We make physiotherapy equipment and sell it from a catalogue to clinics and teaching hospitals.
Customers want one robotic (motor-driven) spinal traction chair that reclines and treats both the lower back and the neck.

1. Volume is 120 a year. Making cost should stay under €9,000 each.
2. It carries patients up to 150 kg. They will also stand on anything that looks like a step.
3. A motor reclines the patient from at most 15° behind upright to level, within a minute.
4. Pull is measured and adjustable: up to 900 N on the lower spine over at least 150 mm, and up to 222 N (50 lbf) on the neck over at least 100 mm.
5. The therapist sets flexion, side bend and rotation separately by hand, and each stays put. Lower body: 35° of flexion in all, ±12° bend, ±20° rotation. Head: 25° in all, ±20°, ±40°.
6. The trunk is held from both sides, down to 240 mm wide. Our harnesses use 50 mm webbing at the chest and 25 mm at the pelvis and head.
7. Therapist and patient can each stop it. Excess pull must stop it even if software fails. After a mains failure the operator can bring the patient up; with no power at all the patient can still be freed.
8. It runs from a 230 V socket on a lead for an IEC C14 inlet. Drives and controls take at most 350 W. IEC 60601-1 applies.
9. It rolls between rooms and weighs at most 280 kg. The base deck is 1,500 mm long (controls and connectors may project) and at most 800 mm wide, with a step up of at most 220 mm. Reclined, with the neck pull fully out, the machine is at most 2,300 mm long.
10. It is wiped down daily. Spills must not reach the electrics.

**Design reasoning**

**Where the chair turns**

The heaviest patient weighs 150 × 9.81 = 1,471 N. There are two load cases: that weight in the seat, and that weight standing on the front handle, which someone will do.

The recline axis comes first, because it decides whether the chair tips. I estimate a seated patient's centre of mass at 150 mm above and 360 mm in front of an axis that is 775 mm high and 790 mm from the nose. Turned 78° from a 12° lean, it ends about 70 mm behind the axis, well ahead of the rear castors at 1,320 mm. An axis at deck height would be simpler to build, but it would put the patient at about 1,430 mm, behind those castors. The high axis wins.

Across the width I stack a 372 mm tilting frame, 25 mm each side for a finger, and two 48 mm pillow blocks. With covers that makes 526 mm, on a 690 mm base.

A 10 kN actuator pushes a 215 mm crank. Its lever is shortest upright, at 160 mm, which gives 1,600 Nm. A patient half a metre off the axis asks for 736 Nm. The tilting parts, about 170 kg, would have to act 0.52 m off the axis to use up the rest. The 270 mm stroke at 5 mm/s takes 54 s.

The hard case is the patient on the handle with the chair up and the seat turned, as much as 0.92 m ahead of the axis: 1,350 Nm before the frame's own weight. The actuator is then fully closed and only has to hold, but this is its smallest margin. A frame centred 0.15 m ahead of the axis would use it up, so the actuator needs a higher holding load, still to be worked out, without drawing more power. The same patient stands at most 0.27 m ahead of the front wheels, a tipping moment of 400 Nm. A 250 kg chair centred only 0.4 m behind those wheels resists with 980 Nm.

**Pulling the spine and lifting the patient**

A winch and rope would be the cheap way to pull. But the seat slide must push toward the feet when the patient lies down, and carry the patient's weight when the chair is up. A rope does only one of these. A self-locking screw actuator does both, and needs no brake.

- **Lumbar:** patient plus about 66 kg of carriage and leg unit ask for 2.1 kN upright. I fit 3 kN with 210 mm of stroke, because 200 would leave only 140 mm of pull with the legs at an angle. At its lowest, with the chair up, the carriage is 68 mm above the floor.
- **Seat depth:** lying level, this drive could have to lift patient and leg unit, 1.9 kN. It is also a 3 kN unit, with 100 mm of stroke.
- **Neck:** 222 N of pull plus a 26 kg head unit make about 470 N. I fit 750 N with 170 mm of stroke, because 130 would leave only 60 mm of pull with the head bent. The spine plate stands 20 mm above the side plates to carry the rails.

The lumbar and neck actuators each act through an S-beam load cell, of 5 kN and 1 kN.

The slides run on profile rails. With a patient on the handle, 0.83 m from the lumbar rails, blocks 200 mm apart see 1,471 × 0.83 / 0.2 / 2 = 3.1 kN each, against 17.8 kN.

Rails need true seats, and a welded frame 1,205 mm long isn't true. Milling it after welding needs a large machine for every chair. Instead a ground jig holds rails and blocks while 1 mm of steel-filled epoxy sets under them. The cost aim decides this.

**Angles that must not slip**

Motors on six more axes would break the cost aim, and the brief asks for hand setting. A ball joint would free all three angles at once, so I use three separate axes that meet in a point, one set for the legs and one for the head.

A slit ring drawn onto a 40 mm journal by a ball lever is a cheap lock. At the head it should do: 222 N at the strap buckles, 143 mm from the flex axis, is at most 32 Nm from the pull alone, or 1.6 kN of friction at the journal.

At the seat it fails. A patient on the handle, 0.42 m out, makes 620 Nm, which would take 31 kN of friction. So rigid locking gas springs, rated 10 kN, hold the seat's axes, and the rings only set drag and take out play. Each spring is checked where its lever is shortest:

- **Flex:** two springs on 67 mm, 620 / 0.067 / 2 = 4.6 kN each.
- **Bend:** a patient on a corner of the handle, with the seat bent and flexed, stands up to about 0.32 m off centre and makes 470 Nm. On 68 mm that is 6.9 kN. The rating is 1.4 times that; IEC 60601-1 asks at least 2.5 against breaking, so every spring here needs a breaking load of at least 2.5 times what it carries, 17.3 kN for this one.
- **Turn:** with the chair up this axis leans only 12°, so it takes less. Even the whole 470 Nm on 67 mm would be 7.0 kN.

They move only while a lever under the seat's nose is pulled.

The leg turn hub has two 6007 bearings 122 mm apart. A patient on a corner of the handle, 0.47 m out, makes 690 Nm and puts 5.7 kN on each, against a static rating of 10.2 kN. The shaft is 42CrMo4. Where its 32 mm end enters the leg column it sees about 215 MPa, and tempered it yields at 650 MPa or more. The head turns on the same hub, so drums, shafts and lock rings are made in larger batches.

**Building 120 a year**

That volume doesn't pay for casting patterns or injection moulds. Chassis and back frame are mainly S235 sheet and box section, laser cut, sawn, bent and welded, then powder coated; closed tubes get vent holes or end plugs. The seat pan is 6.35 mm S355, because it takes the handle load. Gimbal arms and beams are milled from 6061, with corner radii that a cutter can leave, and the pivot stubs are turned from 7075. The side covers stay flat aluminium sheet. The pod is milled from ABS block. Pads are routed plywood, moulded foam and wipeable upholstery.

Two foam rollers hold the trunk, 276 mm apart. Swung 24° forward on serrated plates, each slides 30 mm inward on a keyed shaft, closing the gap to 216 mm. The chest harness goes to two posts, each pinned at one of three heights.

**Stops, cables and service**

The stop button, the patient's switch on a gooseneck, a watchdog and the force trips all drop two relays in series, without the controller. Trips sit at 1,050 N for the seat and 260 N for the neck, and use a second bridge in each load cell. Each is 17% over the pull allowed; 1,260 N at the seat would be 40% over. A battery stands by for mains failure; one recline takes 7.5 A for 54 s, 0.11 Ah of its 1.2 Ah. Without any power the buckles open by hand, and a 6 mm key winds each actuator.

The supply and board lie in a tray under a closed lid, with vents in its floor. Looms pass the recline axis in a hanging loop to a junction box on the spine, and go on in further loops to the slides.

Assembly runs from chassis, electrics and deck to the tilting frame, which arrives with its leg unit and pillow blocks fitted. The recline actuator follows, then back rest, head unit, posts, covers and screen arm. For service the covers come off with three screws each, after the screen arm's bracket and its cable on the right.

**Against the brief**

1. Cost: not costed; quotes and shop hours must be added up against the €9,000 before release. Hand-set angles, resin-bedded rails, the shared hub and flat sheet serve it.
2. 150 kg, seated or on the handle: hub and guides hold by calculation, the springs and the three actuators that carry the patient not yet by the factor asked. The rest of the load path is to be load tested, seat pan, handle welds and recline hold first, and so is the deck, which is a step too. Missed at the castors: a patient on a front corner of the handle puts their whole weight and part of the chair's on one of them, over its 150 kg rating. Stronger front castors are needed, their load still to be worked out; taller ones raise the step.
3. Recline: met, 12° to level in 54 s.
4. Pull: force is within the drives' rating, 900 of 3,000 N and, with the head unit's weight, 470 of 750 N; accuracy is to be tested. Travel is met at 210 and 170 mm with the angles at zero, and at 150 and 100 mm with them set.
5. Angles: met, with 40° of flexion, ±15° bend and ±25° rotation at the seat, and 30°, ±25° and ±45° at the head. Every range is available with the pull asked, though not over the whole travel. With any leg axis off zero, the seat must be 40 mm or more forward of mid-travel and 60 mm or more below its top, because the zero switches can't tell how far off an axis is. That leaves 210 - 60 = 150 mm of pull. Head bend needs the neck slide 70 mm out, which leaves 170 - 70 = 100 mm. Head turn and bend also need the harness posts swung aside. Head lock friction is to be tested.
6. Trunk: met at 216 mm, with the rollers forward. Comfort for broad patients is to be tested. Webbing sizes: met, 50 mm at the chest and 25 mm at the pelvis and head.
7. Stops, mains failure and release: provided, to be tested, and with them whether a patient who moves under full pull sets off the seat's trip.
8. Power: on the 24 V side all four motors and the screen take 13.8 A × 24 V = 331 W, and the logic about 6 W more. Relay coils and battery charging must fit into the last 13 W: to be tested. The supply's own loss comes on top: if the buyer means 350 W at the socket, which is still to be asked, the controller must keep the motors from all running at once. IEC 60601-1: to be tested.
9. Mass: the units add up to about 250 kg. That is inside 280, to be weighed. Three castors of 150 kg carry 450 kg, against 430 kg for a 280 kg chair and a seated patient, but only if they share it evenly. On an uneven floor one castor, front or rear, can carry up to half, 215 kg, so the rear castors must be stronger too. Deck 1,500 mm, width 695 mm over screw heads (800 allowed), step 191 mm (220), reclined length about 2,050 mm (2,300): all met. For rolling through doors, the width over the patient's switch and the folded screen arm is still to be worked out.
10. Spills and wiping: to be tested.

**Next**

One step comes before the costing and the tests above, which all precede release, and the model that follows doesn't have it yet: size all four castors and the recline actuator, and get the breaking loads of the springs and of the actuators that carry the patient.

design.py (build123d, millimetres) builds the pieces and their assembly, and ends with product, the parts list, where each made piece names the folder of its shop programs. Its other words: bodies: what moves as one, the first standing still; joins: how the copies of a body hold; joints: a tree, each at 0 in the pose drawn; stops: copies that meet at the end of a range; loops: pins that close a linkage; cables: drawn only; order: each copy with the way it comes from, and how far; show: about six seconds of the product at work; carries: the load of its use; yearly: how many are made in a year; spec: the ratings, loads, sizes and flows of such a product; turn: leaves its place by turning; drives: what moves each axis; tools: tool points with their payload. Part 1 of 6:

FILE: design.py
"""Reclining spinal traction chair: motor recline, lumbar pull, seat depth and neck pull; leg and head gimbals locked by hand."""
import math
from collections import defaultdict, namedtuple
from contextlib import contextmanager
from functools import cache

from build123d import *


X, Y, Z = Vector(1, 0, 0), Vector(0, 1, 0), Vector(0, 0, 1)  # the patient's left, the rear, up
SIDES = (1, -1)
UP, DOWN = (Align.CENTER, Align.CENTER, Align.MIN), (Align.CENTER, Align.CENTER, Align.MAX)

# Stock sheet, plate, bar and tube
T1, SKIN, T3, T5, T6, T8, T10, T13, T16, T19, T25 = 1.21, 1.52, 3.04, 4.76, 6.35, 7.94, 9.53, 12.7, 15.88, 19.05, 25.4
TUBE_S, TUBE_M, TUBE_L, TUBE_XL, WALL, TUBE_R, ARM_WALL = 31.75, 38.1, 50.8, 76.2, 3, 6, 2
LEAD_IN = 0.5

# Fasteners
PITCH = {3: 0.5, 4: 0.7, 5: 0.8, 6: 1, 8: 1.25, 10: 1.5, 12: 1.75, 16: 2}
CLEAR = {3: 3.4, 4: 4.5, 5: 5.5, 6: 6.6, 8: 9, 10: 10.5}
CAP_HEAD = {3: (5.5, 2.5), 4: (7, 3), 5: (8.5, 4), 6: (10, 5), 8: (13, 6), 10: (16, 8), 12: (18, 10)}  # ISO 4762: head, key
BUTTON_HEAD = {3: (5.7, 1.65, 2), 4: (7.6, 2.2, 2.5), 5: (9.5, 2.75, 3), 6: (10.5, 3.3, 4), 8: (14, 4.4, 5), 10: (17.5, 5.5, 6)}  # ISO 7380
NUT = {3: (5.5, 4, 2.4), 4: (7, 5, 3.2), 5: (8, 6.2, 4.7), 8: (13, 9.2, 6.8), 10: (16, 11.4, 8.4)}  # lock nuts: flats, height, thread
WASHER = {10: (10.5, 20, 2)}  # nylon, to the sizes of ISO 7089
THICK_WASHER, LARGE_WASHER = (13, 30, 6), {8: (8.4, 24, 2), 10: (10.5, 30, 2.5)}  # DIN 7349, ISO 7093
WELD_NUT = {6: (11, 5, 8.2), 8: (14, 6.5, 10.7)}  # DIN 929: flats, height, hole for its pilot
RIVET_NUT = (7, 11)  # M5, flush head
SHOULDER = {6: (5, 9.5, 10, 4.5), 8: (6, 11, 13, 5.5), 10: (8, 13, 16, 7), 12: (10, 16, 18, 8)}  # ISO 7379: thread, its length, head
PIN_FIT, PIN_SLIP, PIN_PLAY, LONG_PIN, MIDDLE_PIN, SHORT_PIN, END_PLAY = 0.02, 0.1, 0.3, 50, 35, 30, 0.3
BALL_PIN, BALL_PIN_TIP, SMALL_PIN, DOWEL = 8, 8, 5, (8, 20)  # ball lock pins: shank, and its length beyond the grip; dowels
DISC_SPRING = (10.2, 20, 1.1, 1.55)  # DIN 2093 A 20: bore, outside, thick, free height

# Bought drives and guides
Actuator = namedtuple("Actuator", "closed stroke pin lug rod tube motor offset can gear")
RECLINE_DRIVE = Actuator(520, 270, 12, 32, 30, 50, 60, 60, 115, 55)
LUMBAR_DRIVE = Actuator(370, 210, 10, 28, 25, 38, 46, 46, 92, 45)
DEPTH_DRIVE = LUMBAR_DRIVE._replace(closed=320, stroke=100)
NECK_DRIVE = Actuator(285, 170, 6, 20, 20, 33, 38, 38, 58, 30)
SLIDE_FORCE, NECK_FORCE = 3000, 750  # N: half as much again as weight and patient ask, and under the load cells' ratings
Guide = namedtuple("Guide", "rail rail_h high gap wide long along across screw deep head sunk")
GUIDE_20 = Guide(20, 17.5, 30, 4.6, 44, 77.5, 36, 32, 5, 6, 9.5, 8.5)
GUIDE_15 = Guide(15, 15, 28, 4.3, 34, 61.4, 26, 26, 4, 5, 7.5, 5.3)
RAIL_PITCH, RAIL_END, OVERRUN = 60, 10, 5
BED = 1  # the resin between a welded seat and its rail or block
LUMBAR_CELL, NECK_CELL = (51, 19, 76, 12), (51, 13, 64, 8)  # S-beam load cells: wide, thick, high, thread

RECLINE, LUMBAR, SEAT_DEPTH, NECK = (0, 78), (-10, LUMBAR_DRIVE.stroke - 10), (-50, 50), (0, NECK_DRIVE.stroke)
LEG_TURN, LEG_BEND, LEG_FLEX = (-25, 25), (-15, 15), (-25, 15)
HEAD_TURN, HEAD_BEND, HEAD_FLEX = (-45, 45), (-25, 25), (-5, 25)
BOLSTER_SWING, BOLSTER_WIDTH = (0, 30), (0, 30)
POST_LIFT, POST_SWING, SCREEN_SWING, SCREEN_ELBOW, SCREEN_TURN = (0, 535), 90, (-95, 65), (-215, 47), (-131, 75)

# Base, from the floor under the middle of its nose
BASE_L, BASE_W, SKIRT_Z, NOSE_R = 1500, 690, 45, 50
CASTOR_H, CASTOR_D, CASTOR_TRAIL, CASTOR_X, CASTOR_Y = 122, 100, 38, 250, (105, 1320)
CASTOR_STEM, CASTOR_SOCKET, BRAKE_HEX, BRAKE_PIN, PEDAL_L, PEDAL_DEEP = 28, 44, 11.112, (4, 24), 150, 28  # central-locking castors, 7/16 inch hexagon
RAIL_X, RAIL_Z, RAIL_WALL, END_Y = 240, CASTOR_H + T16, 2.5, SKIN + T5
BRAKE_Z, BRAKE_PINS_Y = RAIL_Z + TUBE_L / 2, [CASTOR_Y[0] + s * (CASTOR_STEM / 2 + 1.5) for s in SIDES]
RAIL_TOP, END_TUBES_Y = RAIL_Z + TUBE_L, (END_Y + TUBE_M / 2, BASE_L - END_Y - TUBE_M / 2)
DECK_Z, DECK_X = RAIL_TOP + SKIN, BASE_W / 2 - T1
CROSS_Y = (945, 1280)
WELL_X, WELL_Y, NOTCH_W, NOTCH_Z, NOTCH_FLARE = 190, (80, 350), 88, 95, 22
NOSE_SCREW, SKIRT_SCREW, DECK_SCREW = (31, 60), ((212, 1229), 112), (268.5, 1203)
TREAD_X, TREAD_Y, TREAD_T, TREAD_LAP = (203, 265, 338), 620, 1, 37
INLET_AT, INLET_CUT, INLET_SCREWS = (110, 72), (47.5, 27.5), 40  # IEC 60320 C14 module
ISOLATOR_AT, ISOLATOR_PLATE, ISOLATOR_BODY, ISOLATOR_SCREWS, ISOLATOR_SHAFT = (178, 73), (48, 5), (43, 39), 36, 10  # cam switch with a 48 mm plate
PIVOT_Y, PIVOT_Z, LEAN = 790, 775, 12
PILLOW_H, PILLOW_W, PILLOW_BOLTS, PILLOW_FOOT, PILLOW_SHORT, PILLOW_RING, AXLE_D = 42.9, 48, 121, 17, 15.9, 38.1, 30  # UCP206
COVER_X, COVER_R, COVER_REAR, COVER_KNEE, COVER_TOP, COVER_WAIST, COVER_TOE = 260, 545, 1382, 290, 765, (622, 524), 355
COVER_SCREWS, COVER_PLUG, PLUG_HOLE = ((797, 695), (834, 330), (1150, 250)), (958, 562), 38
UPRIGHT_X, UPRIGHT_Y, UPRIGHT_TOP = COVER_X - T3 - TUBE_M / 2, 803, PIVOT_Z - PILLOW_H - T13
PILLOW_X, FINGER_GAP = COVER_X - 1 - PILLOW_W / 2, 25  # the tilting frame passes uprights and pillow blocks with room for a finger
GUSSET_EDGE, CHEEK_TOP, CHEEK_INSET = ((700, RAIL_TOP), (748, UPRIGHT_TOP - 8)), 690, 3
RECLINE_FOOT, RECLINE_CRANK, RECLINE_FORK = (CROSS_Y[1], 300), (85, -197), LONG_PIN - END_PLAY - 2 * T8
TRAY_Y, TRAY_X, TRAY_RIM, TRAY_Z, TRAY_SCREW = (972, 1253), 200, 238, 138, (222, (1000, 1225))
SUPPLY_AT, SUPPLY_SIZE, SUPPLY_HOLES = (-125, 1112), (115, 215, 30), (50, 150)
BATTERY_AT, BATTERY_SIZE, BATTERY_HOLES, TRAY_VENTS, VENT_PITCH = (70, 1106), (150, 105, 58), (100, 60), ((0, 1002, 26), (120, 1222, 9)), 14  # vents: middle, count
BOARD_AT, BOARD_SIZE, BOARD_T, BOARD_HOLES, FUSE_POSTS, STANDOFF_H = (67, 1106), (250, 140), 1.6, (119, 130), ((24, 23), (84, 23)), 8
BOARD_PEGS = {"sensors": 14.36, "cells": 2.36, "pod": 8.36}, 4.68  # Micro-Fit 3.0 right-angle headers: pegs from the middle and from the edge
BOARD_PLUGS = {"supply": (85, 70), "mains": (15, 70), "recline": (106, -70), "motors": (46, -70), "sensors": (-38, -70), "cells": (-70, -70), "pod": (-97, -70)}
GROMMET_HOLE, GROMMET_SLIT, TWIN_BORES, POWER_LEAD, LOOM, SIGNAL_LEAD = 25, 10, 4.5, 7, 9, 8
LID_GROMMETS, FLOOR_GROMMETS, EARTH_STUD, LID_LAP = ((-16, 990), (29, 990), (113, 990), (173, 990)), ((-10, 1232), (-170, 1236)), (25, 1238), 6
DECK_EARTH, LUG_EARTH, FRAME_EARTH = (55, 72), (28, -88), (-165, 200)

# Screen arm and control pod
MOUNT_Y, MOUNT_Z, MOUNT_SIZE, MOUNT_HOLES, MOUNT_NOTCH, ARM_GROMMET = 803, 545, (124, 190), (94, 154), (64, 50), (880, 575)
KNUCKLE_H, EAR_REACH, EAR_W = 55, 55, 50
ELBOW_BORE, ELBOW_OD, ELBOW_L, ELBOW_FLANGE, ELBOW_T, ELBOW_CH = 20, 23, 21.5, 30, 1.5, 1.2  # flanged bushes
ELBOW_PIN, ELBOW_SPRINGS, ELBOW_STACK = (10, 12), 3, 4
NYLON_T = WASHER[10][2]
LOWER_ARM, RISER_H, UPPER_ARM, UPPER_SWING = (274, 131), 125, (168, 49), 63.5  # arms: between pivots, rise
POD_SIZE, POD_DEPTH, POD_R, POD_FLOOR, VESA = (276, 190), 56, 18, 4, 75
SCREEN_X, SCREEN_SIZE, SCREEN_CUT, SWITCH_X, SWITCH_PITCH, SWITCH_TOP, SWITCH_HOLE = -23, (204, 147), (192, 138), 112, 33, 65, 22.3
SWITCH_PLATE = (40, 172)
POD_SCREWS, POD_GROMMET = (220, 178), (70, -55)

# Back frame, from the recline axis: z up the spine
FRAME_X, FRONT_Y, SPINE_Y, FRAME_REAR, FRAME_Z, FRONT_TOP = PILLOW_X - PILLOW_W / 2 - FINGER_GAP, -125, 35, 48, (-600, 585), 440
INNER_X, SPINE_REAR, FRONT_REAR, BACK_Y = FRAME_X - T5, SPINE_Y + T6, FRONT_Y + T3, FRONT_Y - T6
WINDOW_X, WINDOW_Z, RIB_X, RIB_Z, END_RIB_Z = 156, -114, 162, (-285, -50), (-579, 551)
AXLE_FLANGE, AXLE_CIRCLE = (88, 12), 60
BEAM_X, BEAM_Y, BEAM_Z, GUARD_Y, GUARD_H = 352, (-104, -38), (499, 562), 265, 70
PLATE_X, PLATE_Z, WING_X, WING_Z, PLATE_SCREW = 188, (-42, 383), 342, 118, (162, (-18, 352))
BOARD_PLY, VINYL, WRAP, WELT = 15, 1, 14, 2.5
SHOULDER_AT, ARMPIT_AT, STALK_AT = (152, 524), (282, -188), (326, 160)
ARMPIT_Z, ARMPIT_BRACKET, ARMPIT_SCREWS = 389, (44, 8, 49), (12, -19)  # bracket: wide, thick at its tip and at its root
BOLSTER_AT, BRACKET_X, BOLSTER_SHAFT, BOLSTER_PIN, BOLSTER_STOP_R = (-205, 316), 322, 44, 20, 16
ROLLER_X, ROLLER_D, ROLLER_L, ROLLER_EDGE, ROLLER_EYE, ROLLER_HEAD, ROLLER_DROP = 202, 128, 239, 14, 12, 40, 41
BRACKET_SCREWS, ARM_PAD_SCREWS = (25, -45), ((-10, -52), (30, -66))
SHAFT_NECK, SHAFT_GROOVES, GROOVE, ROLLER_DISC = (34, 12), (60, 65, 70, 75, 80), (2, 1.5), 84  # neck: across, long; groove: wide, deep
SLIDE_IN, SLIDE_KEY_X, SLIDE_KEYWAY, KNOB_X, KNOB_TILT, KNOB_STUD, SEAM = 88, 272, 8.5, 240, 45, (6, 20), (0.4, 40)  # width setting; the sleeve's seam: wide, and turned outward
ROSETTE_D, ROSETTE_T, ROSETTE_PINS, ROSETTE_SLOT, NUT_D, NUT_H, NUT_RECESS, NUT_FLUTE = 50, 10, 18, 7, 50, 22, 6.5, (24, 6)
POST_AT, POST_TUBE, POST_SLEEVE, POST_ROD, POST_TOP = (324, -68), 34.925, 41.275, 28.575, 616
POST_WALL, SLEEVE_WALL, POST_BORE = 2.7, 2, 35.3  # the rod has 0.9 of play in the tube, and the tube 2.3 in the welded sleeve
POST_HUB, POST_HUB_Z, POST_SOCKET, HUB_BLOCK_AT, COLLAR_Z, COLLAR_R, COLLAR_SCREW = (108, 50), 63, 30, (314, -105, 136), 408, 34.5, 25
POST_FOOT, POST_PIN_Z, HUB_RECESS, NIPPLE_R = POST_HUB_Z + POST_HUB[1] - POST_SOCKET, COLLAR_Z + T25 / 2, (92, 10), 11
HUB_FLAT = POST_AT[0] - COVER_X - T3 - FINGER_GAP  # on its inner side the hub passes the cover with room for a finger
POST_HEIGHTS, POST_PARKED, POST_GRIP, ROD_PINS = (0, 50, 100), 25, 70, 9.7  # lifts at which the pin holds a post
ROD_TOP, POST_ARM_W, POST_ARM_TIP, BELT_BLOCK, BELT_BOLT_Z, BELT_SCREW = 770, 45, (-79, -147), (50, 32, 85), 54, 13
BELT_NECK, BELT_CAP = (40, 13), (32, 7)
JUNCTION_AT, JUNCTION_SIZE, TILT_SENSOR_AT = (-95, 150), (110, 80, 45), (130, 20)
Pad = namedtuple("Pad", "corners high edge inserts")
BACK_PAD = Pad(((-132, -25, 45), (132, -25, 45), (132, 385, 45), (0, 474, 55), (-132, 385, 45)), 50, 22, ((-80, 30), (80, 30), (-80, 310), (80, 310)))
SHOULDER_PAD = Pad(((-130, -74, 62), (130, -74, 62), (130, 74, 62), (-130, 74, 62)), 79, 28, ((-60, 0), (0, 0), (60, 0)))
ARMPIT_PAD = Pad(((-45, -66, 26), (45, -66, 26), (45, 66, 26), (-45, 66, 26)), 54, 12, ((0, -30), (0, 30)))
RIGHT_ARM_PAD = Pad(((-85, -181, 28), (-10, -181, 28), (55, -91, 28), (55, -27, 20), (-27, -27, 6), (-27, 63, 24), (-85, 63, 28)), 55, 17, ARM_PAD_SCREWS)
LEFT_ARM_PAD = RIGHT_ARM_PAD._replace(corners=tuple((-u, v, r) for u, v, r in RIGHT_ARM_PAD.corners[::-1]), inserts=tuple((-u, v) for u, v in ARM_PAD_SCREWS))

# Lumbar and seat-depth slides, from the recline axis
LUMBAR_RAIL_X, LUMBAR_BLOCKS, CARRIAGE_X, CARRIAGE_Z = 105, (-480, -280), 152, (-712, -250)
CARRIAGE_Y = SPINE_Y - GUIDE_20.high - 2 * BED - T10
LUMBAR_PIN, DRIVE_FORK, LUG_W = (-82, -340), LONG_PIN - END_PLAY - 2 * T10, 32
LUMBAR_EYE_Z = LUMBAR_PIN[1] + LUMBAR_DRIVE.closed + LUMBAR[1]
LUMBAR_CLEVIS, NECK_CLEVIS = (LONG_PIN - END_PLAY, 30, 13, 40), (SHORT_PIN - END_PLAY, 20, 10, 30)  # wide, deep, base, base to pin
CELL_PLATE_Z = LUMBAR_EYE_Z + LUMBAR_CLEVIS[3] + LUMBAR_CELL[2]
CHANNEL_X, CHANNEL_W, CHANNEL_H, CHANNEL_FRONT, DEPTH_BLOCKS, DEPTH_DRIVE_Z = 114, 64, 29, -405, (-360, -190), -683
FOOT_Z, FOOT_Y, FOOT_CROSS_Y, HUB_PLATE = -634, (-466, -80), (-447, -225), (78, -436, -215)
CHANNEL_Z = FOOT_Z - GUIDE_20.high - 2 * BED
NUT_STRIP_END = 15
DEPTH_EYE_Y = LUMBAR_PIN[0] - DEPTH_DRIVE.closed - SEAT_DEPTH[1]

# Hubs, locks and pivots: the leg unit and the head unit share them
DRUM_D, DRUM_H, HUB_GAP, HUB_POST_D = 140, 50, 52, T19
HUB_FACE = HUB_GAP / 2 + DRUM_H
HUB_POSTS = ((57, 0), (-57, 0), (0, -57), (20, 57), (-20, 57))
BEARING_BORE, BEARING_OD, BEARING_W, BEARING_POCKET, HUB_FLOAT, SPIGOT = 35, 62, 14, 42, 0.1, (12, 6)  # 6007
HUB_END_D, HUB_SHAFT_END, HUB_PIN_Z, HUB_PIN, HUB_CLAMP_Y = 32, 110, 92, (8, 70), 26
HUB_STOP_R, HUB_PLAY, STOP_PIN, STOP_SLOT, STUB_SLOT_DEEP = 44, 1, 6, (7, 5), 9
HUB_STOP_DEEP, STUB_STOP_DEEP, SENSOR_PITCH, ZERO_MARK = 15, 10, 1, (3.2, 1.5)
JOURNAL, BUSH_OD, BUSH_FLANGE, BOSS_R = 40, 44, (52, 2), 38
RING_T, RING_LUG, RING_SCREW_Y, RING_SLIT, RING_ANCHOR, SENSOR_ANGLE = 32, 46, 35, 2, (-31, 23.5), -45
SLEEVE_D, SPINDLE_STUD, LEVER_STUD, SHORT_SLEEVE, MIDDLE_SLEEVE, LONG_SLEEVE = T19, 68, 15, 53, 65, 140
STUB_D, STUB_CIRCLE, STUB_PILOT, STUB_GRIP, STUB_STOP_R = 72, 57, (20, 3), 7.5, 31
BEND_FLANGE, FLEX_FLANGE, BEND_HOST, FLEX_HOST = 14, 26.7, 44, 25
THRUST_WASHER, CAP_CIRCLE = (40.2, 60, 1.5), 24
SCALE_MARKS, SCALE_DOT, ZERO_DOT = (-30, -15, 0, 15, 30), (2.5, 0.4), 3.5

# Leg unit, from the point where its three axes meet
LEG_Y, LEG_Z, SEAT_BEAM, SEAT_SIDE_X, SEAT_SIDE_W, SEAT_SIDE_SCREW = -326, -365, 57.15, 180, 100, 30
LEG_HUB_Z = FOOT_Z + HUB_FACE - LEG_Z
COLUMN_Y, COLUMN_Z = -SEAT_BEAM / 2 - FLEX_FLANGE - BUSH_FLANGE[1], LEG_HUB_Z + HUB_FACE + HUB_PLAY
COLUMN_FOOT = HUB_SHAFT_END - HUB_FACE - HUB_PLAY
SEAT_BEAM_X = SEAT_SIDE_X - FLEX_HOST - BUSH_FLANGE[1] - END_PLAY - FLEX_FLANGE
PAN_Z, PAN_R, PAN_INSET, PAN_SCREWS, SEAT_PLATE_X, SEAT_PLATE_Y = 147, 100, 3, (110, (-80, 15)), 212, (-105, 50)
SEAT_PLATE_Z, PAN_T, PAN_SLOTS_X, PAN_SLOT_W = PAN_Z - T16, T6, (-155, -58, 0, 58, 155), 44
SEAT_X, SEAT_R, SEAT_CENTRE, SEAT_REAR_R, SEAT_REAR, SEAT_SLOPE, SEAT_RUN, SEAT_DEEP, SEAT_CORNER, SEAT_EDGE = 205, 210, (-74, 5), 600, 62, 62, 224, 60, 45, 22
SEAT_FALL, SEAT_WELT_TAIL = (-24, 9), 2.4  # where the crown begins to fall to the rear, and how steeply; the welt lies further out on that blunter edge
SEAM_X = SEAT_X - SEAT_CORNER - 1
HANDLE_D, HANDLE_WALL, HANDLE_X, HANDLE_R, HANDLE_RUN, HANDLE_RISE, HANDLE_BARS = TUBE_S, 2, 250, 50, (6, -300), 18, (-35, -175)
PELVIC_SCREW_Y, SEAT_WINDOW_X = 26, 50

# The seat's three axes carry the patient, so gas springs that lock themselves hold them: two on the flex, one on the bend and one on the turn.
# They move, damped, only while a lever under the seat's nose is pulled; the ball levers then set the drag, and take out the play
LONG_STROKE, SHORT_STROKE, STRUT_DEAD, STRUT_TUBE, STRUT_ROD, STRUT_NECK, STRUT_HEAD, BOWDEN = 75, 50, 115, 28, 10, 20, (22, 30), 5  # dead: shut length less stroke
BOWDEN_BEND = 4 * BOWDEN
STRUT_PIN, STRUT_EYE, STRUT_EAR = 10, 14, 13  # eyes: bore, width; the radius of the ears that they are pinned to
EAR_T, TWIN_EAR_T = MIDDLE_PIN - STRUT_EYE - 2 * END_PLAY, LONG_PIN - 2 * STRUT_EYE - 2 * END_PLAY
EYE_OFF, TWIN_EYE_OFF = ((ear + STRUT_EYE + END_PLAY) / 2 for ear in (EAR_T, TWIN_EAR_T))  # from the middle of an ear to that of its eye
FLEX_X, FLEX_ARM_PIN, FLEX_FOOT, FLEX_SCREWS, SEAT_LUG_PIN, SEAT_LUG_Y = 80, (-176, 40), (66, 16), (46, 34), (36, 106), (-14, 50)
SEAT_LUG_SCREWS, SEAT_LUG_DOWEL, SEAT_LUG_FOOT, FLEX_ARM_TOP, DOWEL_DEEP = (-4, 40), 24, 14, 26, 11
STRUT_LUG_REACH, STRUT_LUG_FOOT, STRUT_LUG_SCREW, BEND_LUG_AT, TURN_LUG_AT = 38, (66, 12), 24, (-70, -82), (-40, -104)
BEND_ARM_PIN, BEND_ARM_SCREWS, TURN_PIN_Y, TURN_POST_Y, TURN_POST_TOP = (-88, 106), (-16, 8), 186, 220, -114
RELEASE_X, RELEASE_Y, RELEASE_SCREWS, RELEASE_FOOT, RELEASE_H = {"bend": -135, "turn": -25, "flex": 85}, -198, (-14, -26), 3, 22

# Neck slide and arch, from the recline axis
NECK_RAIL_X, NECK_BLOCKS, NECK_PLATE_X, NECK_PLATE_Z, NECK_DRIVE_AT, SHELF_Z = 75, (250, 390), 100, (215, 520), (80, 115), 120
NECK_PLATE_Y = SPINE_REAR + GUIDE_15.high + 2 * BED
NECK_PIN_Z, NECK_FORK = SHELF_Z + NECK_CELL[2] + NECK_CLEVIS[3], MIDDLE_PIN - END_PLAY - 2 * T5
ARCH_Y, ARCH_DEPTH, ARCH_R, ARCH_W, ARCH_Z, ARCH_FRONT = NECK_PLATE_Y + T10, 78, 132, 88.9, (222, 952), -139
ARCH_HOLE, ARCH_TOP_HOLES, ARCH_BEND_HOLE, ARCH_LEG_HOLES, ARCH_INSET = 28, (-118, -66), 14, (810, 750, 690, 630), 2.5

# Head unit, from the point where its three axes meet
HEAD_Y, HEAD_Z, CROWN_Z = -210, 642, 372
CROWN_TOP, CROWN_T, CROWN_W, CROWN_LAP = CROWN_Z - HUB_FACE - HUB_PLAY, 28, 90, (100, 150)
LAP_SCREWS, HANGER_R, MILL_R = (22, (112, 138)), 108, 10
YOKE_Y, YOKE_X, YOKE_SCREW = 97, 138, 22
HANGER_Y = YOKE_Y + T19 + BEND_FLANGE + BUSH_FLANGE[1]
CRADLE_X = YOKE_X - BUSH_FLANGE[1] - END_PLAY - FLEX_FLANGE - T13
CRADLE_Y, CRADLE_TOP, CRADLE_SLOT, CARRIER_Y, CARRIER_Z, CARRIER_SCREWS, CRADLE_BAR = (38, 88), 193, (55, 172), 58, (8, 188), (90, 150), ((-16, 2), 9)
CUSHION_X, CUSHION_FRONT, CUSHION_Z, CUSHION_RIM = 92, -42, (-14, 208), 6
CRADLE_BAR_Y = CRADLE_Y[1] - T13 / 2  # behind the carrier, so that the cushion can be let down past it
STRAP_AT, STRAP_SCREWS, STRAP_FOOT = (66, 120), 50, 3  # the head strap's buckles


def sind(degrees):
    return math.sin(math.radians(degrees))


def cosd(degrees):
    return math.cos(math.radians(degrees))


def polar(radius, degrees):
    return radius * cosd(degrees), radius * sind(degrees)


def at(point, way, x=None):
    """A place at the point, with its z along the way."""
    return Location(Plane(origin=point, x_dir=x, z_dir=way))


def spot(place, *point):
    return (place * Pos(*point)).position


def heading(place, way):
    return spot(place, way) - place.position


def side(x):
    return Plane.YZ.offset(x)


def front(y):
    return Plane.XZ.offset(-y)


def level(z):
    return Plane.XY.offset(z)


def grid(wide, long, centre=(0, 0)):
    return [(centre[0] + a * wide / 2, centre[1] + b * long / 2) for a in SIDES for b in SIDES]


def edges_through(corners):
    """A closed run of edges through corners (u, v), (u, v, radius) or (u, v, -chamfer)."""
    points, runs, edges = [Vector(*c[:2]) for c in corners], [], []
    for k, (point, corner) in enumerate(zip(points, corners)):
        size = corner[2] if len(corner) > 2 else 0
        if not size:
            runs.append([point])
            continue
        back, on = (points[k - 1] - point).normalized(), (points[(k + 1) % len(points)] - point).normalized()
        half = math.acos(back.dot(on)) / 2
        reach = size / math.tan(half) if size > 0 else -size
        crown = [point + (back + on).normalized() * (size / math.sin(half) - size)] if size > 0 else []
        runs.append([point + back * reach, *crown, point + on * reach])
    for run, following in zip(runs, runs[1:] + runs[:1]):
        if len(run) > 1:
            edges.append(Edge.make_three_point_arc(*run) if len(run) == 3 else Edge.make_line(*run))
        if (following[0] - run[-1]).length > 1e-6:
            edges.append(Edge.make_line(run[-1], following[0]))
    return edges


def shifted(corners, by, closed=False):
    """The corners of a line moved to its left."""
    points, moved = [Vector(*c[:2]) for c in corners], []
    for k, (point, corner) in enumerate(zip(points, corners)):
        before, after = (point - points[k - 1]).normalized(), (points[(k + 1) % len(points)] - point).normalized()
        before, after = (after if k == 0 and not closed else before), (before if k == len(points) - 1 and not closed else after)
        point = point + Z.cross(before + after) * (by / (1 + before.dot(after)))
        moved.append((point.X, point.Y, corner[2] - by * math.copysign(1, before.cross(after).Z) if any(corner[2:]) else 0))
    return moved


class Outline(BaseSketchObject):
    """A face through corners, each sharp, rounded or chamfered."""

    def __init__(self, *corners, mode=Mode.ADD):
        super().__init__(Face(Wire(edges_through(corners))), mode=mode)


class Strip(Outline):
    """The section of bent sheet about its middle line."""

    def __init__(self, line, thick, mode=Mode.ADD):
        super().__init__(*shifted(line, thick / 2), *shifted(line, -thick / 2)[::-1], mode=mode)


class Panel(Outline):
    """A rectangle between two limits each way."""

    def __init__(self, u, v, radius=0, mode=Mode.ADD):
        super().__init__((u[0], v[0], radius), (u[1], v[0], radius), (u[1], v[1], radius), (u[0], v[1], radius), mode=mode)


def drill(points, way, d, depth=None):
    """Holes from the points along the way; right through if no depth is given."""
    with Locations(*[at(point, way) for point in points]):
        Cylinder(d / 2, depth or 4 * BASE_L, align=UP if depth else Align.CENTER, mode=Mode.SUBTRACT)


def tap(points, way, m, depth):
    """Blind threads, with the core hole under them."""
    drill(points, way, m, depth)
    drill(points, way, round(m - PITCH[m] + 0.01, 1), depth + 2 * PITCH[m])


def counterbore(points, way, m, sunk, depth=None):
    drill(points, way, CLEAR[m], depth)
    drill(points, way, CAP_HEAD[m][0] + 1, sunk)


def bore(point, way, d, depth, through=False):
    """A seat with a lead-in at each open end."""
    drill([point], way, d, depth)
    with Locations(at(point, way), *([at(Vector(point) + way * depth, -way)] if through else [])):
        Cone(d / 2 + LEAD_IN, d / 2, LEAD_IN, align=UP, mode=Mode.SUBTRACT)


def stop_slot(plane, radius, middle, swing, depth=STOP_SLOT[1]):
    """The arc in which a stop pin meets each end at the ends of the swing."""
    spare = math.degrees((STOP_SLOT[0] - STOP_PIN) / 2 / radius)
    with BuildSketch(plane) as slot:
        SlotArc(Edge.make_circle(radius, start_angle=middle + swing[0] + spare, end_angle=middle + swing[1] - spare), STOP_SLOT[0])
    extrude(slot.sketch, amount=depth, dir=plane.z_dir, mode=Mode.SUBTRACT)


def square_tube(plane, wide, high, length, wall=WALL):
    """Box section, half of its length to each side of the plane."""
    with BuildSketch(plane) as section:
        RectangleRounded(wide, high, 2 * wall)
        RectangleRounded(wide - 2 * wall, high - 2 * wall, wall, mode=Mode.SUBTRACT)
    extrude(section.sketch, amount=length / 2, both=True)


def round_tube(d, wall, length):
    Cylinder(d / 2, length, align=UP)
    Cylinder(d / 2 - wall, length, align=UP, mode=Mode.SUBTRACT)


PIECES = {}
STEEL, SHAFTING, TOUGH, ALU, HARD_ALU, SHEET_ALU = "mild steel S235", "steel C45", "alloy steel 42CrMo4", "aluminium 6061-T6", "aluminium 7075-T6", "aluminium 5052-H32"
BLACK, WHITE, BRIGHT, ZINC, UPHOLSTERY = "#1d1d20 paint", "#f1f1f4 paint", "aluminium", "zinc steel", "#2b2a2e leather"


def made(name, material=STEEL, finish=BLACK, **more):
    def enter(function):
        PIECES[name] = {"folder": name.lower().replace(" ", "_"), "material": material, "finish": finish, **more}
        return cache(function)
    return enter


def bought(name, sold_as, material, finish, grams, **more):
    def enter(function):
        PIECES[name] = {"bought": sold_as, "material": material, "finish": finish, "grams": grams, **more}
        return cache(function)
    return enter


def thread(m, start, way, length, male=False, pitch=None):
    return {"male": male, "d": m, "pitch": pitch or PITCH[m], "from": list(Vector(start)), "to": list(Vector(start) + way * length)}


def rail_length(guide, blocks, travel):
    return 10 * math.ceil((blocks[1] - blocks[0] + guide.long + travel[1] - travel[0] + 2 * OVERRUN) / 10)


def rail_holes(guide, blocks, travel, sense=1):
    """Where a rail's screws lie along its slide; sense is -1 where the rail moves and the blocks stand."""
    middle, count = sum(blocks) / 2 + sense * sum(travel) / 2, int((rail_length(guide, blocks, travel) - 2 * RAIL_END) // RAIL_PITCH) + 1
    return [middle + (k - (count - 1) / 2) * RAIL_PITCH for k in range(count)]


def block_holes(guide, x, blocks):
    return [point for along in blocks for point in grid(guide.across, guide.along, (x, along))]


LUMBAR_SLIDE, DEPTH_SLIDE, NECK_SLIDE = (GUIDE_20, LUMBAR_BLOCKS, LUMBAR), (GUIDE_20, DEPTH_BLOCKS, SEAT_DEPTH), (GUIDE_15, NECK_BLOCKS, NECK)


# ---- Base

MOUNT_SCREWS = [(MOUNT_Y + s * MOUNT_HOLES[0] / 2, MOUNT_Z + k * MOUNT_HOLES[1] / 2) for s in SIDES for k in (-1, 0, 1)]
RAIL_NUTS = (DECK_SCREW, *[(TRAY_SCREW[0], y) for y in TRAY_SCREW[1]])


def chassis_rail(hand):
    with BuildPart() as rail:
        square_tube(Plane.XZ, TUBE_XL, TUBE_L, BASE_L - 2 * END_Y, RAIL_WALL)
        for end in SIDES:  # bevelled to clear the round of the deck
            split(bisect_by=Plane((0, end * (BASE_L / 2 - END_Y - TUBE_L / 2), 0), z_dir=(0, end, 1)), keep=Keep.BOTTOM)
        drill([(hand * (x - RAIL_X), y - BASE_L / 2, TUBE_L / 2) for x, y in RAIL_NUTS], -Z, RIVET_NUT[0], 2 * WALL)
        drill([(hand * (CASTOR_X - RAIL_X), y - BASE_L / 2, 0) for y in CASTOR_Y], Z, CASTOR_STEM + 0.5)
        drill([(0, y - BASE_L / 2, 0) for y in BRAKE_PINS_Y], X, 9)  # through both walls, so that the brake rod's pins can be punched out
    return rail.part


@made("Left rail")
def make_left_rail():
    return chassis_rail(1)


@made("Right rail")
def make_right_rail():
    return chassis_rail(-1)


@made("Cross tube")
def make_cross_tube():
    with BuildPart() as tube:
        square_tube(Plane.YZ, TUBE_L, TUBE_L, 2 * RAIL_X - TUBE_XL)
        drill([(0, 0, 0)], -Z, 4.5, TUBE_L)  # weld vent
    return tube.part


@made("End tube")
def make_end_tube():
    with BuildPart() as tube:
        square_tube(Plane.YZ, TUBE_M, TUBE_M, 2 * RAIL_X + TUBE_XL)
    return tube.part


@made("Nose strap")
def make_nose_strap():
    with BuildPart() as strap:
        with BuildSketch(front(END_Y)):
            Panel((-62, 62), (SKIRT_Z + 3, RAIL_Z - 12), 4)
            with Locations((0, NOTCH_Z + NOTCH_W / 2)):
                Circle(NOTCH_W / 2, mode=Mode.SUBTRACT)
        extrude(amount=T5)
        drill([(s * NOSE_SCREW[0], 0, NOSE_SCREW[1]) for s in SIDES], Y, 5)
    return strap.part


@made("Castor pad")
def make_castor_pad():
    with BuildPart() as pad:  # a socket for the castor's stem
        with BuildSketch():
            RectangleRounded(CASTOR_SOCKET, CASTOR_SOCKET, 8)
        extrude(amount=T16)
        bore((0, 0, 0), Z, CASTOR_STEM + 0.2, T16, True)
        drill([(0, 0, T16 / 2)], X, CLEAR[8], CASTOR_SOCKET)
    return pad.part


def hexagon(flats, y, length, mode=Mode.ADD):
    """Bar along y, with a flat to each side."""
    with BuildSketch(front(y)) as section:
        RegularPolygon(flats / 2, 6, major_radius=False, rotation=30)
    extrude(section.sketch, amount=-length, mode=mode)


@made("Brake rod", finish=ZINC)
def make_brake_rod():
    start = min(BRAKE_PINS_Y) - 10
    with BuildPart() as rod:  # inside the rail, through the cams of both its castors
        hexagon(BRAKE_HEX, start, BASE_L + 1 + PEDAL_DEEP - start)
        drill([(0, y, 0) for y in BRAKE_PINS_Y], X, BRAKE_PIN[0] + PIN_SLIP)
    return rod.part


TAB_LINE = ((RAIL_X - 20, RAIL_Z - T5 / 2), (DECK_X - T5 / 2, RAIL_Z - T5 / 2, 5 + T5 / 2), (DECK_X - T5 / 2, SKIRT_SCREW[1] - 14))


@made("Skirt tab")
def make_skirt_tab():
    with BuildPart() as tab:
        with BuildSketch(Plane.XZ):
            Strip(TAB_LINE, T5)
        extrude(amount=20, both=True)
        drill([(0, 0, SKIRT_SCREW[1])], X, 5)
    return tab.part


@made("Upright")
def make_upright():
    with BuildPart() as post:
        square_tube(level((UPRIGHT_TOP - RAIL_TOP) / 2), TUBE_M, TUBE_L, UPRIGHT_TOP - RAIL_TOP)
        drill([(0, COVER_SCREWS[0][0] - UPRIGHT_Y, COVER_SCREWS[0][1] - RAIL_TOP)], X, 7)  # clears the cover screw and vents the weld
    return post.part


@made("Bearing pad")
def make_bearing_pad():
    with BuildPart() as pad:
        with BuildSketch():
            RectangleRounded(PILLOW_W, 170, 6)
        extrude(amount=T13)
        drill([(0, s * PILLOW_BOLTS / 2, 0) for s in SIDES], Z, 12)
    return pad.part


@made("Upright gusset")
def make_upright_gusset():
    with BuildPart() as gusset:
        with BuildSketch(Plane.YZ):
            Outline(GUSSET_EDGE[0], (1180, RAIL_TOP), (1180, 265, 20), (912, 510, 30), (902, 650, 20), (835, GUSSET_EDGE[1][1], 8), (*GUSSET_EDGE[1], 8))
            Outline((860, 215, 15), (1125, 215, 10), (1125, 272, 10), (895, 480, 10), (860, 430, 10), mode=Mode.SUBTRACT)
        extrude(amount=T3 / 2, both=True)
        drill([(0, y, z) for y, z in COVER_SCREWS], X, 5)
        drill([(0, y, z) for y, z in MOUNT_SCREWS], X, WELD_NUT[6][2])
        drill([(0, *ARM_GROMMET)], X, GROMMET_HOLE)
    return gusset.part


@made("Base lug")
def make_base_lug():
    top, under, rear = RAIL_TOP - RECLINE_FOOT[1], RAIL_Z + TUBE_R - RECLINE_FOOT[1], TUBE_L / 2
    with BuildPart() as lug:  # it saddles the cross tube
        with BuildSketch(Plane.YZ):
            Outline((TUBE_R - rear, top), (rear, top), (rear, under), (rear + 30, under, 12), (rear + 30, top, 40), (17, 17, 17), (TUBE_R - rear, 17, 17))
        extrude(amount=T8 / 2, both=True)
        drill([(0, 0, 0)], X, RECLINE_DRIVE.pin + PIN_PLAY)
        drill([(0, *LUG_EARTH)], X, 5)
    return lug.part


DECK_LINE = ((SKIN / 2, SKIRT_Z), *[(y, DECK_Z - SKIN / 2, NOSE_R - SKIN / 2) for y in (SKIN / 2, BASE_L - SKIN / 2)], (BASE_L - SKIN / 2, SKIRT_Z))
ISOLATOR_HOLES = grid(ISOLATOR_SCREWS, ISOLATOR_SCREWS, ISOLATOR_AT)


def deck_half(hand):
    with BuildPart() as deck:
        with BuildSketch(side(0.25)):
            Strip(DECK_LINE, SKIN)
        extrude(amount=DECK_X - 0.25)
        with BuildSketch(level(DECK_Z)):
            Outline((0, WELL_Y[0] - NOTCH_FLARE - 1), (NOTCH_W / 2, WELL_Y[0] - NOTCH_FLARE - 1), (NOTCH_W / 2, WELL_Y[0], NOTCH_FLARE), (WELL_X, WELL_Y[0], 10), (WELL_X, WELL_Y[1]), (COVER_X + 0.5, WELL_Y[1]), (COVER_X + 0.5, COVER_REAR), (0, COVER_REAR))
        extrude(amount=-2 * SKIN, mode=Mode.SUBTRACT)
        with BuildSketch(front(WELL_Y[0] + 1)):  # the notch in the nose
            Panel((-NOTCH_W / 2, NOTCH_W / 2), (NOTCH_Z, 2 * DECK_Z), NOTCH_W / 2)
        extrude(amount=WELL_Y[0] + 2, mode=Mode.SUBTRACT)
        drill([(NOSE_SCREW[0], 0, NOSE_SCREW[1])], Y, CLEAR[5])
        drill([(*DECK_SCREW, 0)], Z, CLEAR[5])
        rise = math.degrees(math.asin((BRAKE_Z - DECK_Z + NOSE_R) / NOSE_R))
        drill([(CASTOR_X, BASE_L - NOSE_R, DECK_Z - NOSE_R)], Vector(0, *polar(1, rise)), 19, 2 * NOSE_R)  # for the brake rod
        if hand > 0:  # mains inlet and main switch
            with Locations((INLET_AT[0], BASE_L, INLET_AT[1])):
                Box(INLET_CUT[0], 4 * SKIN, INLET_CUT[1], mode=Mode.SUBTRACT)
            drill([(INLET_AT[0], BASE_L, INLET_AT[1] + s * INLET_SCREWS / 2) for s in SIDES], -Y, CLEAR[3], 2 * SKIN)
            drill([(x, BASE_L, z) for x, z in (DECK_EARTH, *ISOLATOR_HOLES)], -Y, CLEAR[4], 2 * SKIN)
            drill([(ISOLATOR_AT[0], BASE_L, ISOLATOR_AT[1])], -Y, ISOLATOR_SHAFT, 2 * SKIN)
        else:
            mirror(about=Plane.YZ, mode=Mode.REPLACE)
    return deck.part


@made("Left deck")
def make_left_deck():
    return deck_half(1)


@made("Right deck")
def make_right_deck():
    return deck_half(-1)


@made("Skirt")
def make_skirt():
    with BuildPart() as skirt:
        with BuildSketch(Plane.YZ):
            Outline((0, SKIRT_Z), (BASE_L, SKIRT_Z), (BASE_L, DECK_Z, NOSE_R), (0, DECK_Z, NOSE_R))
        extrude(amount=T1 / 2, both=True)
        drill([(0, y, SKIRT_SCREW[1]) for y in SKIRT_SCREW[0]], X, CLEAR[5])
    return skirt.part


TREAD_R = NOSE_R + TREAD_T / 2
TREAD_REACH = TREAD_R * math.tan(math.radians(TREAD_LAP / 2))
TREAD_KNEE = (NOSE_R - TREAD_REACH, DECK_Z + TREAD_T / 2)
TREAD_LINE = ((TREAD_KNEE[0] - (TREAD_REACH + 1) * cosd(TREAD_LAP), TREAD_KNEE[1] - (TREAD_REACH + 1) * sind(TREAD_LAP)), (*TREAD_KNEE, TREAD_R), (TREAD_Y, TREAD_KNEE[1]))


def tread(hand):
    inner, waist, outer = TREAD_X
    with BuildPart() as mat:
        with BuildSketch(side(inner)):
            Strip(TREAD_LINE, TREAD_T)
        extrude(amount=outer - inner)
        with BuildSketch(level(DECK_Z - 1)):
            Panel((0, waist), (WELL_Y[1], BASE_L))
        extrude(amount=4, mode=Mode.SUBTRACT)
        with BuildSketch(Plane((0, *TREAD_LINE[0]), X, (0, -sind(TREAD_LAP), cosd(TREAD_LAP)))):  # rounded where it laps over the nose
            Panel((0, BASE_W), (-10, 29))
            Panel((inner, outer), (0, 200), 28, mode=Mode.SUBTRACT)
        extrude(amount=10, both=True, mode=Mode.SUBTRACT)
        if hand < 0:
            mirror(about=Plane.YZ, mode=Mode.REPLACE)
    return mat.part


@made("Left tread", "rubber", "#a9a9b4 rubber")
def make_left_tread():
    return tread(1)


@made("Right tread", "rubber", "#a9a9b4 rubber")
def make_right_tread():
    return tread(-1)


COVER_CENTRE = Vector(COVER_REAR - COVER_R, COVER_KNEE)
COVER_PEAK = COVER_CENTRE + Vector(*polar(COVER_R, math.degrees(math.acos((COVER_TOP - COVER_CENTRE.X) / COVER_R))))


@made("Front cheek")
def make_front_cheek():
    arc = [Vector(*point) + X * CHEEK_INSET for point in (COVER_PEAK, COVER_WAIST, (COVER_TOE, DECK_Z))]
    with BuildPart() as cheek:  # lines the cover's hollow front
        with BuildSketch(Plane.YZ):
            with BuildLine():
                ThreePointArc(*arc)
                Polyline(arc[-1], (arc[-1].X, RAIL_TOP), *GUSSET_EDGE, arc[0])
            make_face()
            Panel((0, BASE_L), (0, CHEEK_TOP), mode=Mode.INTERSECT)
        extrude(amount=SKIN / 2, both=True)
    return cheek.part


def side_cover(hand):
    with BuildPart() as cover:
        with BuildSketch(Plane.YZ) as face:
            with BuildLine():
                Polyline((COVER_TOE, DECK_Z), (COVER_REAR, DECK_Z), (COVER_REAR, COVER_KNEE))
                ThreePointArc((COVER_REAR, COVER_KNEE), COVER_CENTRE + Vector(*polar(COVER_R, 45)), COVER_PEAK)
                ThreePointArc(COVER_PEAK, COVER_WAIST, (COVER_TOE, DECK_Z))
            make_face()
            fillet(face.vertices().sort_by(Axis.Y)[-1], 12)
        extrude(amount=T3 / 2, both=True)
        drill([(0, y, z) for y, z in COVER_SCREWS], X, CLEAR[5])
        if hand > 0:
            drill([(0, *COVER_PLUG)], X, PLUG_HOLE)
        else:
            drill([(0, y, z) for y, z in MOUNT_SCREWS], X, CLEAR[6])
            drill([(0, *ARM_GROMMET)], X, GROMMET_HOLE)
    return cover.part


@made("Left cover", SHEET_ALU, WHITE)
def make_left_cover():
    return side_cover(1)


@made("Right cover", SHEET_ALU, WHITE)
def make_right_cover():
    return side_cover(-1)


TRAY_LINE = [(s * x, z + SKIN / 2, *r) for s in (-1, 1) for x, z, *r in ((TRAY_RIM, RAIL_TOP), (TRAY_X, RAIL_TOP, 1.5 * SKIN), (TRAY_X, TRAY_Z, 1.5 * SKIN))[::-s]]
TRAY_SCREWS = [(s * TRAY_SCREW[0], y) for s in SIDES for y in TRAY_SCREW[1]]
BOARD_POSTS = [(k * BOARD_HOLES[0], s * BOARD_HOLES[1] / 2) for k in (-1, 0, 1) for s in SIDES] + list(FUSE_POSTS)


@made("Tray", finish=ZINC)
def make_tray():
    with BuildPart() as tray:
        with BuildSketch(front(TRAY_Y[1])):
            Strip(TRAY_LINE, SKIN)
        extrude(amount=TRAY_Y[1] - TRAY_Y[0])
        drill([(x, y, 0) for x, y in TRAY_SCREWS], Z, CLEAR[5])
        with BuildSketch(level(TRAY_Z)):  # vents, which also drain it
            for x, y, count in TRAY_VENTS:
                with Locations((x, y)), GridLocations(VENT_PITCH, 1, count, 1):
                    SlotOverall(40, 4, rotation=90)
        extrude(amount=SKIN, mode=Mode.SUBTRACT)
        drill([(x, y, 0) for x, y in grid(*SUPPLY_HOLES, SUPPLY_AT) + grid(*BATTERY_HOLES, BATTERY_AT)], Z, CLEAR[4])
        drill([(BOARD_AT[0] + x, BOARD_AT[1] + y, 0) for x, y in BOARD_POSTS], Z, 4.2)
        drill([(x, y, 0) for x, y in FLOOR_GROMMETS], Z, GROMMET_HOLE)
        drill([(*EARTH_STUD, 0)], Z, CLEAR[4])
    return tray.part


@made("Tray lid")
def make_tray_lid():
    with BuildPart() as lid:  # closed over the supply and the board, so that spills run off
        with BuildSketch():
            Panel((-TRAY_RIM, TRAY_RIM), (TRAY_Y[0] - LID_LAP, TRAY_Y[1] + LID_LAP), 5)
            for x, y in LID_GROMMETS:  # open to the edge: the looms go in with their plugs on
                Panel((x - GROMMET_SLIT / 2, x + GROMMET_SLIT / 2), (TRAY_Y[0] - LID_LAP, y), mode=Mode.SUBTRACT)
        extrude(amount=SKIN)
        drill([(x, y, 0) for x, y in TRAY_SCREWS], Z, CLEAR[5])
        drill([(x, y, 0) for x, y in LID_GROMMETS], Z, GROMMET_HOLE)
    return lid.part


@made("Control board", "FR4", "green")
def make_control_board():
    with BuildPart() as board:
        Box(*BOARD_SIZE, BOARD_T, align=UP)
        drill([(x, y, 0) for x, y in BOARD_POSTS], Z, 3.2)
        drill([(BOARD_PLUGS[name][0] + s * apart, BOARD_PLUGS[name][1] + BOARD_PEGS[1], 0) for name, apart in BOARD_PEGS[0].items() for s in SIDES], Z, 3)
    return board.part


# ---- Screen arm and control pod

@made("Arm bracket")
def make_arm_bracket():
    y, z, (notch, deep) = MOUNT_SIZE[0] / 2, MOUNT_SIZE[1] / 2, MOUNT_NOTCH
    with BuildPart() as bracket:
        with BuildSketch(Plane.YZ):
            Outline(*[(s * u, s * v, r) for s in SIDES for u, v, r in ((y, z, 10), (notch / 2 + 4, z, 10), (notch / 2 - 4, z - deep, 28), (4 - notch / 2, z - deep, 28), (-notch / 2 - 4, z, 10), (-y, z, 10))])
        extrude(amount=-T6)
        drill([(0, u - MOUNT_Y, v - MOUNT_Z) for u, v in MOUNT_SCREWS], X, CLEAR[6])
    return bracket.part


@made("Arm web")
def make_arm_web():
    with BuildPart() as web:  # boxes in the bracket's two ears
        with BuildSketch(Plane.XZ):
            Panel((-EAR_REACH, -TUBE_M / 2 - 9), (-KNUCKLE_H / 2 - NYLON_T, KNUCKLE_H / 2 + NYLON_T))
        extrude(amount=T5 / 2, both=True)
    return web.part


@made("Arm ear")
def make_arm_ear():
    with BuildPart() as ear:
        with BuildSketch():
            Outline((-EAR_REACH, -EAR_W / 2), (20, -20, 18), (20, 20, 18), (-EAR_REACH, EAR_W / 2))
        extrude(amount=T6 / 2, both=True)
        drill([(0, 0, 0)], Z, CLEAR[10])
    return ear.part


def knuckle(seat=False):
    r = TUBE_M / 2
    with BuildPart() as block:
        with BuildSketch():
            Outline((r, -r), (r, r), (-r, r, r), (-r, -r, r))
        extrude(amount=KNUCKLE_H / 2, both=True)
        bore((0, 0, -KNUCKLE_H / 2), Z, ELBOW_OD, KNUCKLE_H, True) if seat else drill([(0, 0, 0)], Z, 10.2)
    return block.part

@made("Arm knuckle")
def make_arm_knuckle():
    return knuckle()


@made("Elbow knuckle")
def make_elbow_knuckle():
    return knuckle(seat=True)


def arm_slope(arm):
    return math.degrees(math.atan2(arm[1], arm[0] - TUBE_M))


def arm_tube(arm):
    length, slope = math.hypot(arm[0] - TUBE_M, arm[1]), arm_slope(arm)
    with BuildPart() as tube:
        square_tube(Plane.YZ, TUBE_S, TUBE_S, length + TUBE_S, ARM_WALL)
        for end in SIDES:
            split(bisect_by=Plane((end * length / 2, 0, 0), z_dir=(end * cosd(slope), 0, -end * sind(slope))), keep=Keep.BOTTOM)
        drill([(0, 0, 0)], -Z, 3.2, TUBE_S)  # weld vent
    return tube.part


@made("Lower arm")
def make_lower_arm():
    return arm_tube(LOWER_ARM)


@made("Upper arm")
def make_upper_arm():
    return arm_tube(UPPER_ARM)


ELBOW_FACE = KNUCKLE_H / 2 + ELBOW_T
RISER_JOURNAL = 2 * ELBOW_FACE + LARGE_WASHER[10][2] + ELBOW_STACK - ELBOW_PIN[1]


@made("Riser")
def make_riser():
    (m, tail, *_), r = SHOULDER[ELBOW_PIN[0]], ELBOW_BORE / 2 - 0.02
    with BuildPart() as riser:  # its journal takes the pod's overhang into two bushes; the screw in its end only loads the springs
        with BuildSketch(Plane.XZ):
            Outline((0, -RISER_JOURNAL), (r, -RISER_JOURNAL, -1), (r, 0), (TUBE_S / 2, 0, -LEAD_IN), (TUBE_S / 2, RISER_H, -LEAD_IN), (0, RISER_H))
        revolve(axis=Axis.Z)
        tap([(0, 0, -RISER_JOURNAL)], Z, m, tail + 3)
        tap([(0, 0, RISER_H)], -Z, 10, 18)
    return riser.part


@made("Pod plate")
def make_pod_plate():
    with BuildPart() as plate:  # VESA 75
        with BuildSketch(Plane.XZ):
            RectangleRounded(VESA + 20, VESA + 30, 8)
        extrude(amount=T5)
        drill([(x, 0, z) for x, z in grid(VESA, VESA)], Y, CLEAR[4])
    return plate.part


SWITCHES = [(SWITCH_X, SWITCH_TOP - k * SWITCH_PITCH) for k in range(5)]


@made("Pod shell", "ABS", "#f4f4f4 plastic")
def make_pod_shell():
    with BuildPart() as shell:
        with BuildSketch(Plane.XZ):
            RectangleRounded(*POD_SIZE, POD_R)
        extrude(amount=-POD_DEPTH)
        with BuildSketch(front(POD_FLOOR)):
            RectangleRounded(POD_SIZE[0] - 12, POD_SIZE[1] - 24, 10)
        extrude(amount=-POD_DEPTH, mode=Mode.SUBTRACT)
        with BuildSketch(Plane.XZ), Locations((SCREEN_X, 0)):
            RectangleRounded(*SCREEN_CUT, 3.5)
        extrude(amount=-POD_FLOOR, mode=Mode.SUBTRACT)
        drill([(x, 0, z) for x, z in SWITCHES], Y, SWITCH_HOLE, POD_FLOOR)
        tap([(x, POD_DEPTH, z) for x, z in grid(*POD_SCREWS)], -Y, 4, 12)
    return shell.part


@made("Switch plate", SHEET_ALU, BRIGHT)
def make_switch_plate():
    with BuildPart() as plate:
        with BuildSketch(Plane.XZ), Locations((SWITCH_X, 0)):
            RectangleRounded(*SWITCH_PLATE, 8)
        extrude(amount=T1)
        drill([(x, 0, z) for x, z in SWITCHES], Y, SWITCH_HOLE)
    return plate.part


@made("Pod lid", SHEET_ALU, WHITE)
def make_pod_lid():
    with BuildPart() as lid:
        with BuildSketch(Plane.XZ):
            RectangleRounded(*POD_SIZE, POD_R)
        extrude(amount=-T3)
        drill([(x, 0, z) for x, z in grid(*POD_SCREWS)], Y, CLEAR[4])
        drill([(x, 0, z) for x, z in grid(VESA, VESA)], Y, CLEAR[4])
        drill([(POD_GROMMET[0], 0, POD_GROMMET[1])], Y, GROMMET_HOLE)
    return lid.part


# ---- Back frame

AXLE_SCREWS = [polar(AXLE_CIRCLE / 2, 30 + 60 * k) for k in range(6)]
COLLAR_SCREWS = [(POST_AT[1] + s * COLLAR_SCREW, POST_PIN_Z) for s in SIDES]
PLATE_SCREWS = [(s * PLATE_SCREW[0], z) for s in SIDES for z in PLATE_SCREW[1]]


@made("Side plate")
def make_side_plate():
    with BuildPart() as plate:
        with BuildSketch(Plane.YZ):
            Outline((FRONT_REAR, FRAME_Z[0]), (FRAME_REAR, FRAME_Z[0], 20), (FRAME_REAR, FRAME_Z[1]), (BEAM_Y[1], FRAME_Z[1], 10), (BEAM_Y[1], BEAM_Z[0]), (BEAM_Y[0] + 8, BEAM_Z[0]), (BEAM_Y[0] + 8, FRONT_TOP + 6), (FRONT_REAR, FRONT_TOP))
        extrude(amount=T5 / 2, both=True)
        drill([(0, 0, 0)], X, AXLE_D + 0.2)
        drill([(0, LUMBAR_PIN[0], LUMBAR_EYE_Z)], X, GROMMET_HOLE)  # way for the key to the lumbar actuator's pin, then for the patient's lead
        drill([(0, y, z) for y, z in AXLE_SCREWS + COLLAR_SCREWS], X, CLEAR[8])
    return plate.part


@made("Front plate")
def make_front_plate():
    with BuildPart() as plate:
        with BuildSketch(front(FRONT_REAR)):
            Panel((-FRAME_X, FRAME_X), (FRAME_Z[0], FRONT_TOP))
            Panel((-WINDOW_X, WINDOW_X), (FRAME_Z[0] - 20, WINDOW_Z), 12, mode=Mode.SUBTRACT)
            for window in ((-20, 130), (170, CELL_PLATE_Z - 25)):
                Panel((-140, 140), window, 20, mode=Mode.SUBTRACT)
        extrude(amount=T3)
        drill([(x, 0, z) for x, z in PLATE_SCREWS], Y, WELD_NUT[8][2])
    return plate.part


JUNCTION_SCREWS = [(JUNCTION_AT[0] + s * (JUNCTION_SIZE[0] / 2 + 7), JUNCTION_AT[1]) for s in SIDES]
TILT_SCREWS = [(TILT_SENSOR_AT[0], TILT_SENSOR_AT[1] + s * 24) for s in SIDES]


@made("Spine plate")
def make_spine_plate():
    with BuildPart() as plate:
        with BuildSketch(front(SPINE_REAR)):
            Panel((-INNER_X, INNER_X), (FRAME_Z[0] + 10, FRAME_Z[1] + 20))  # above the side plates, to carry the neck rails
            for across, along in (((-80, 80), (-560, -320)), ((-140, 95), (-15, 90)), ((-52, 52), (240, CELL_PLATE_Z - 20)), ((-52, 52), (CELL_PLATE_Z + T10 + 20, 540)), ((100, 164), (235, 540)), ((-164, -100), (235, 540)), ((126, 164), (-560, -320)), ((-164, -126), (-560, -320)), ((126, 164), (-250, -85)), ((-164, -126), (-250, -85)), ((37, 83), (-250, -85)), ((-83, -37), (-250, -85))):
                Panel(across, along, 18, mode=Mode.SUBTRACT)
        extrude(amount=T6)
        drill([(s * LUMBAR_RAIL_X, 0, z) for s in SIDES for z in rail_holes(*LUMBAR_SLIDE)], Y, GUIDE_20.screw)
        drill([(s * NECK_RAIL_X, 0, z) for s in SIDES for z in rail_holes(*NECK_SLIDE)], Y, GUIDE_15.screw)
        drill([(x, 0, z) for x, z in JUNCTION_SCREWS + TILT_SCREWS], Y, 4)
        drill([(FRAME_EARTH[0], 0, FRAME_EARTH[1])], Y, 5)
    return plate.part


@made("Frame rib")
def make_frame_rib():
    with BuildPart() as rib:
        square_tube(Plane.YZ, TUBE_M, TUBE_M, 2 * RIB_X)
    return rib.part


@made("Crank lug")
def make_crank_lug():
    low, high = RIB_Z[0] + TUBE_M / 2, RIB_Z[1] - TUBE_M / 2
    y, z = RECLINE_CRANK
    with BuildPart() as lug:
        with BuildSketch(Plane.YZ):
            Outline((SPINE_REAR, low), (SPINE_REAR + TUBE_M, low), (y + 22, z - 20, 25), (y + 22, z + 20, 25), (SPINE_REAR + TUBE_M, high), (SPINE_REAR, high))
        extrude(amount=T8 / 2, both=True)
        drill([(0, y, z)], X, RECLINE_DRIVE.pin + PIN_PLAY)
    return lug.part


@made("Cell plate")
def make_cell_plate():
    with BuildPart() as plate:
        with BuildSketch():
            Panel((-40, 40), (FRONT_REAR, SPINE_Y))
        extrude(amount=T10)
        drill([(0, LUMBAR_PIN[0], 0)], Z, 13)
    return plate.part


@made("Neck shelf")
def make_neck_shelf():
    with BuildPart() as shelf:
        with BuildSketch():
            Outline((-25, SPINE_REAR - NECK_DRIVE_AT[1]), (25, SPINE_REAR - NECK_DRIVE_AT[1]), (25, 18, 12), (-25, 18, 12))
        extrude(amount=-T10)
        drill([(0, 0, 0)], Z, CLEAR[8])
    return shelf.part


BEAM_LINE = ((BEAM_Y[1], BEAM_Z[0] + T3 / 2), *[(BEAM_Y[0] + T3 / 2, z, 1.5 * T3 + 0.5) for z in (BEAM_Z[0] + T3 / 2, BEAM_Z[1] - T3 / 2)], (BEAM_Y[1], BEAM_Z[1] - T3 / 2))
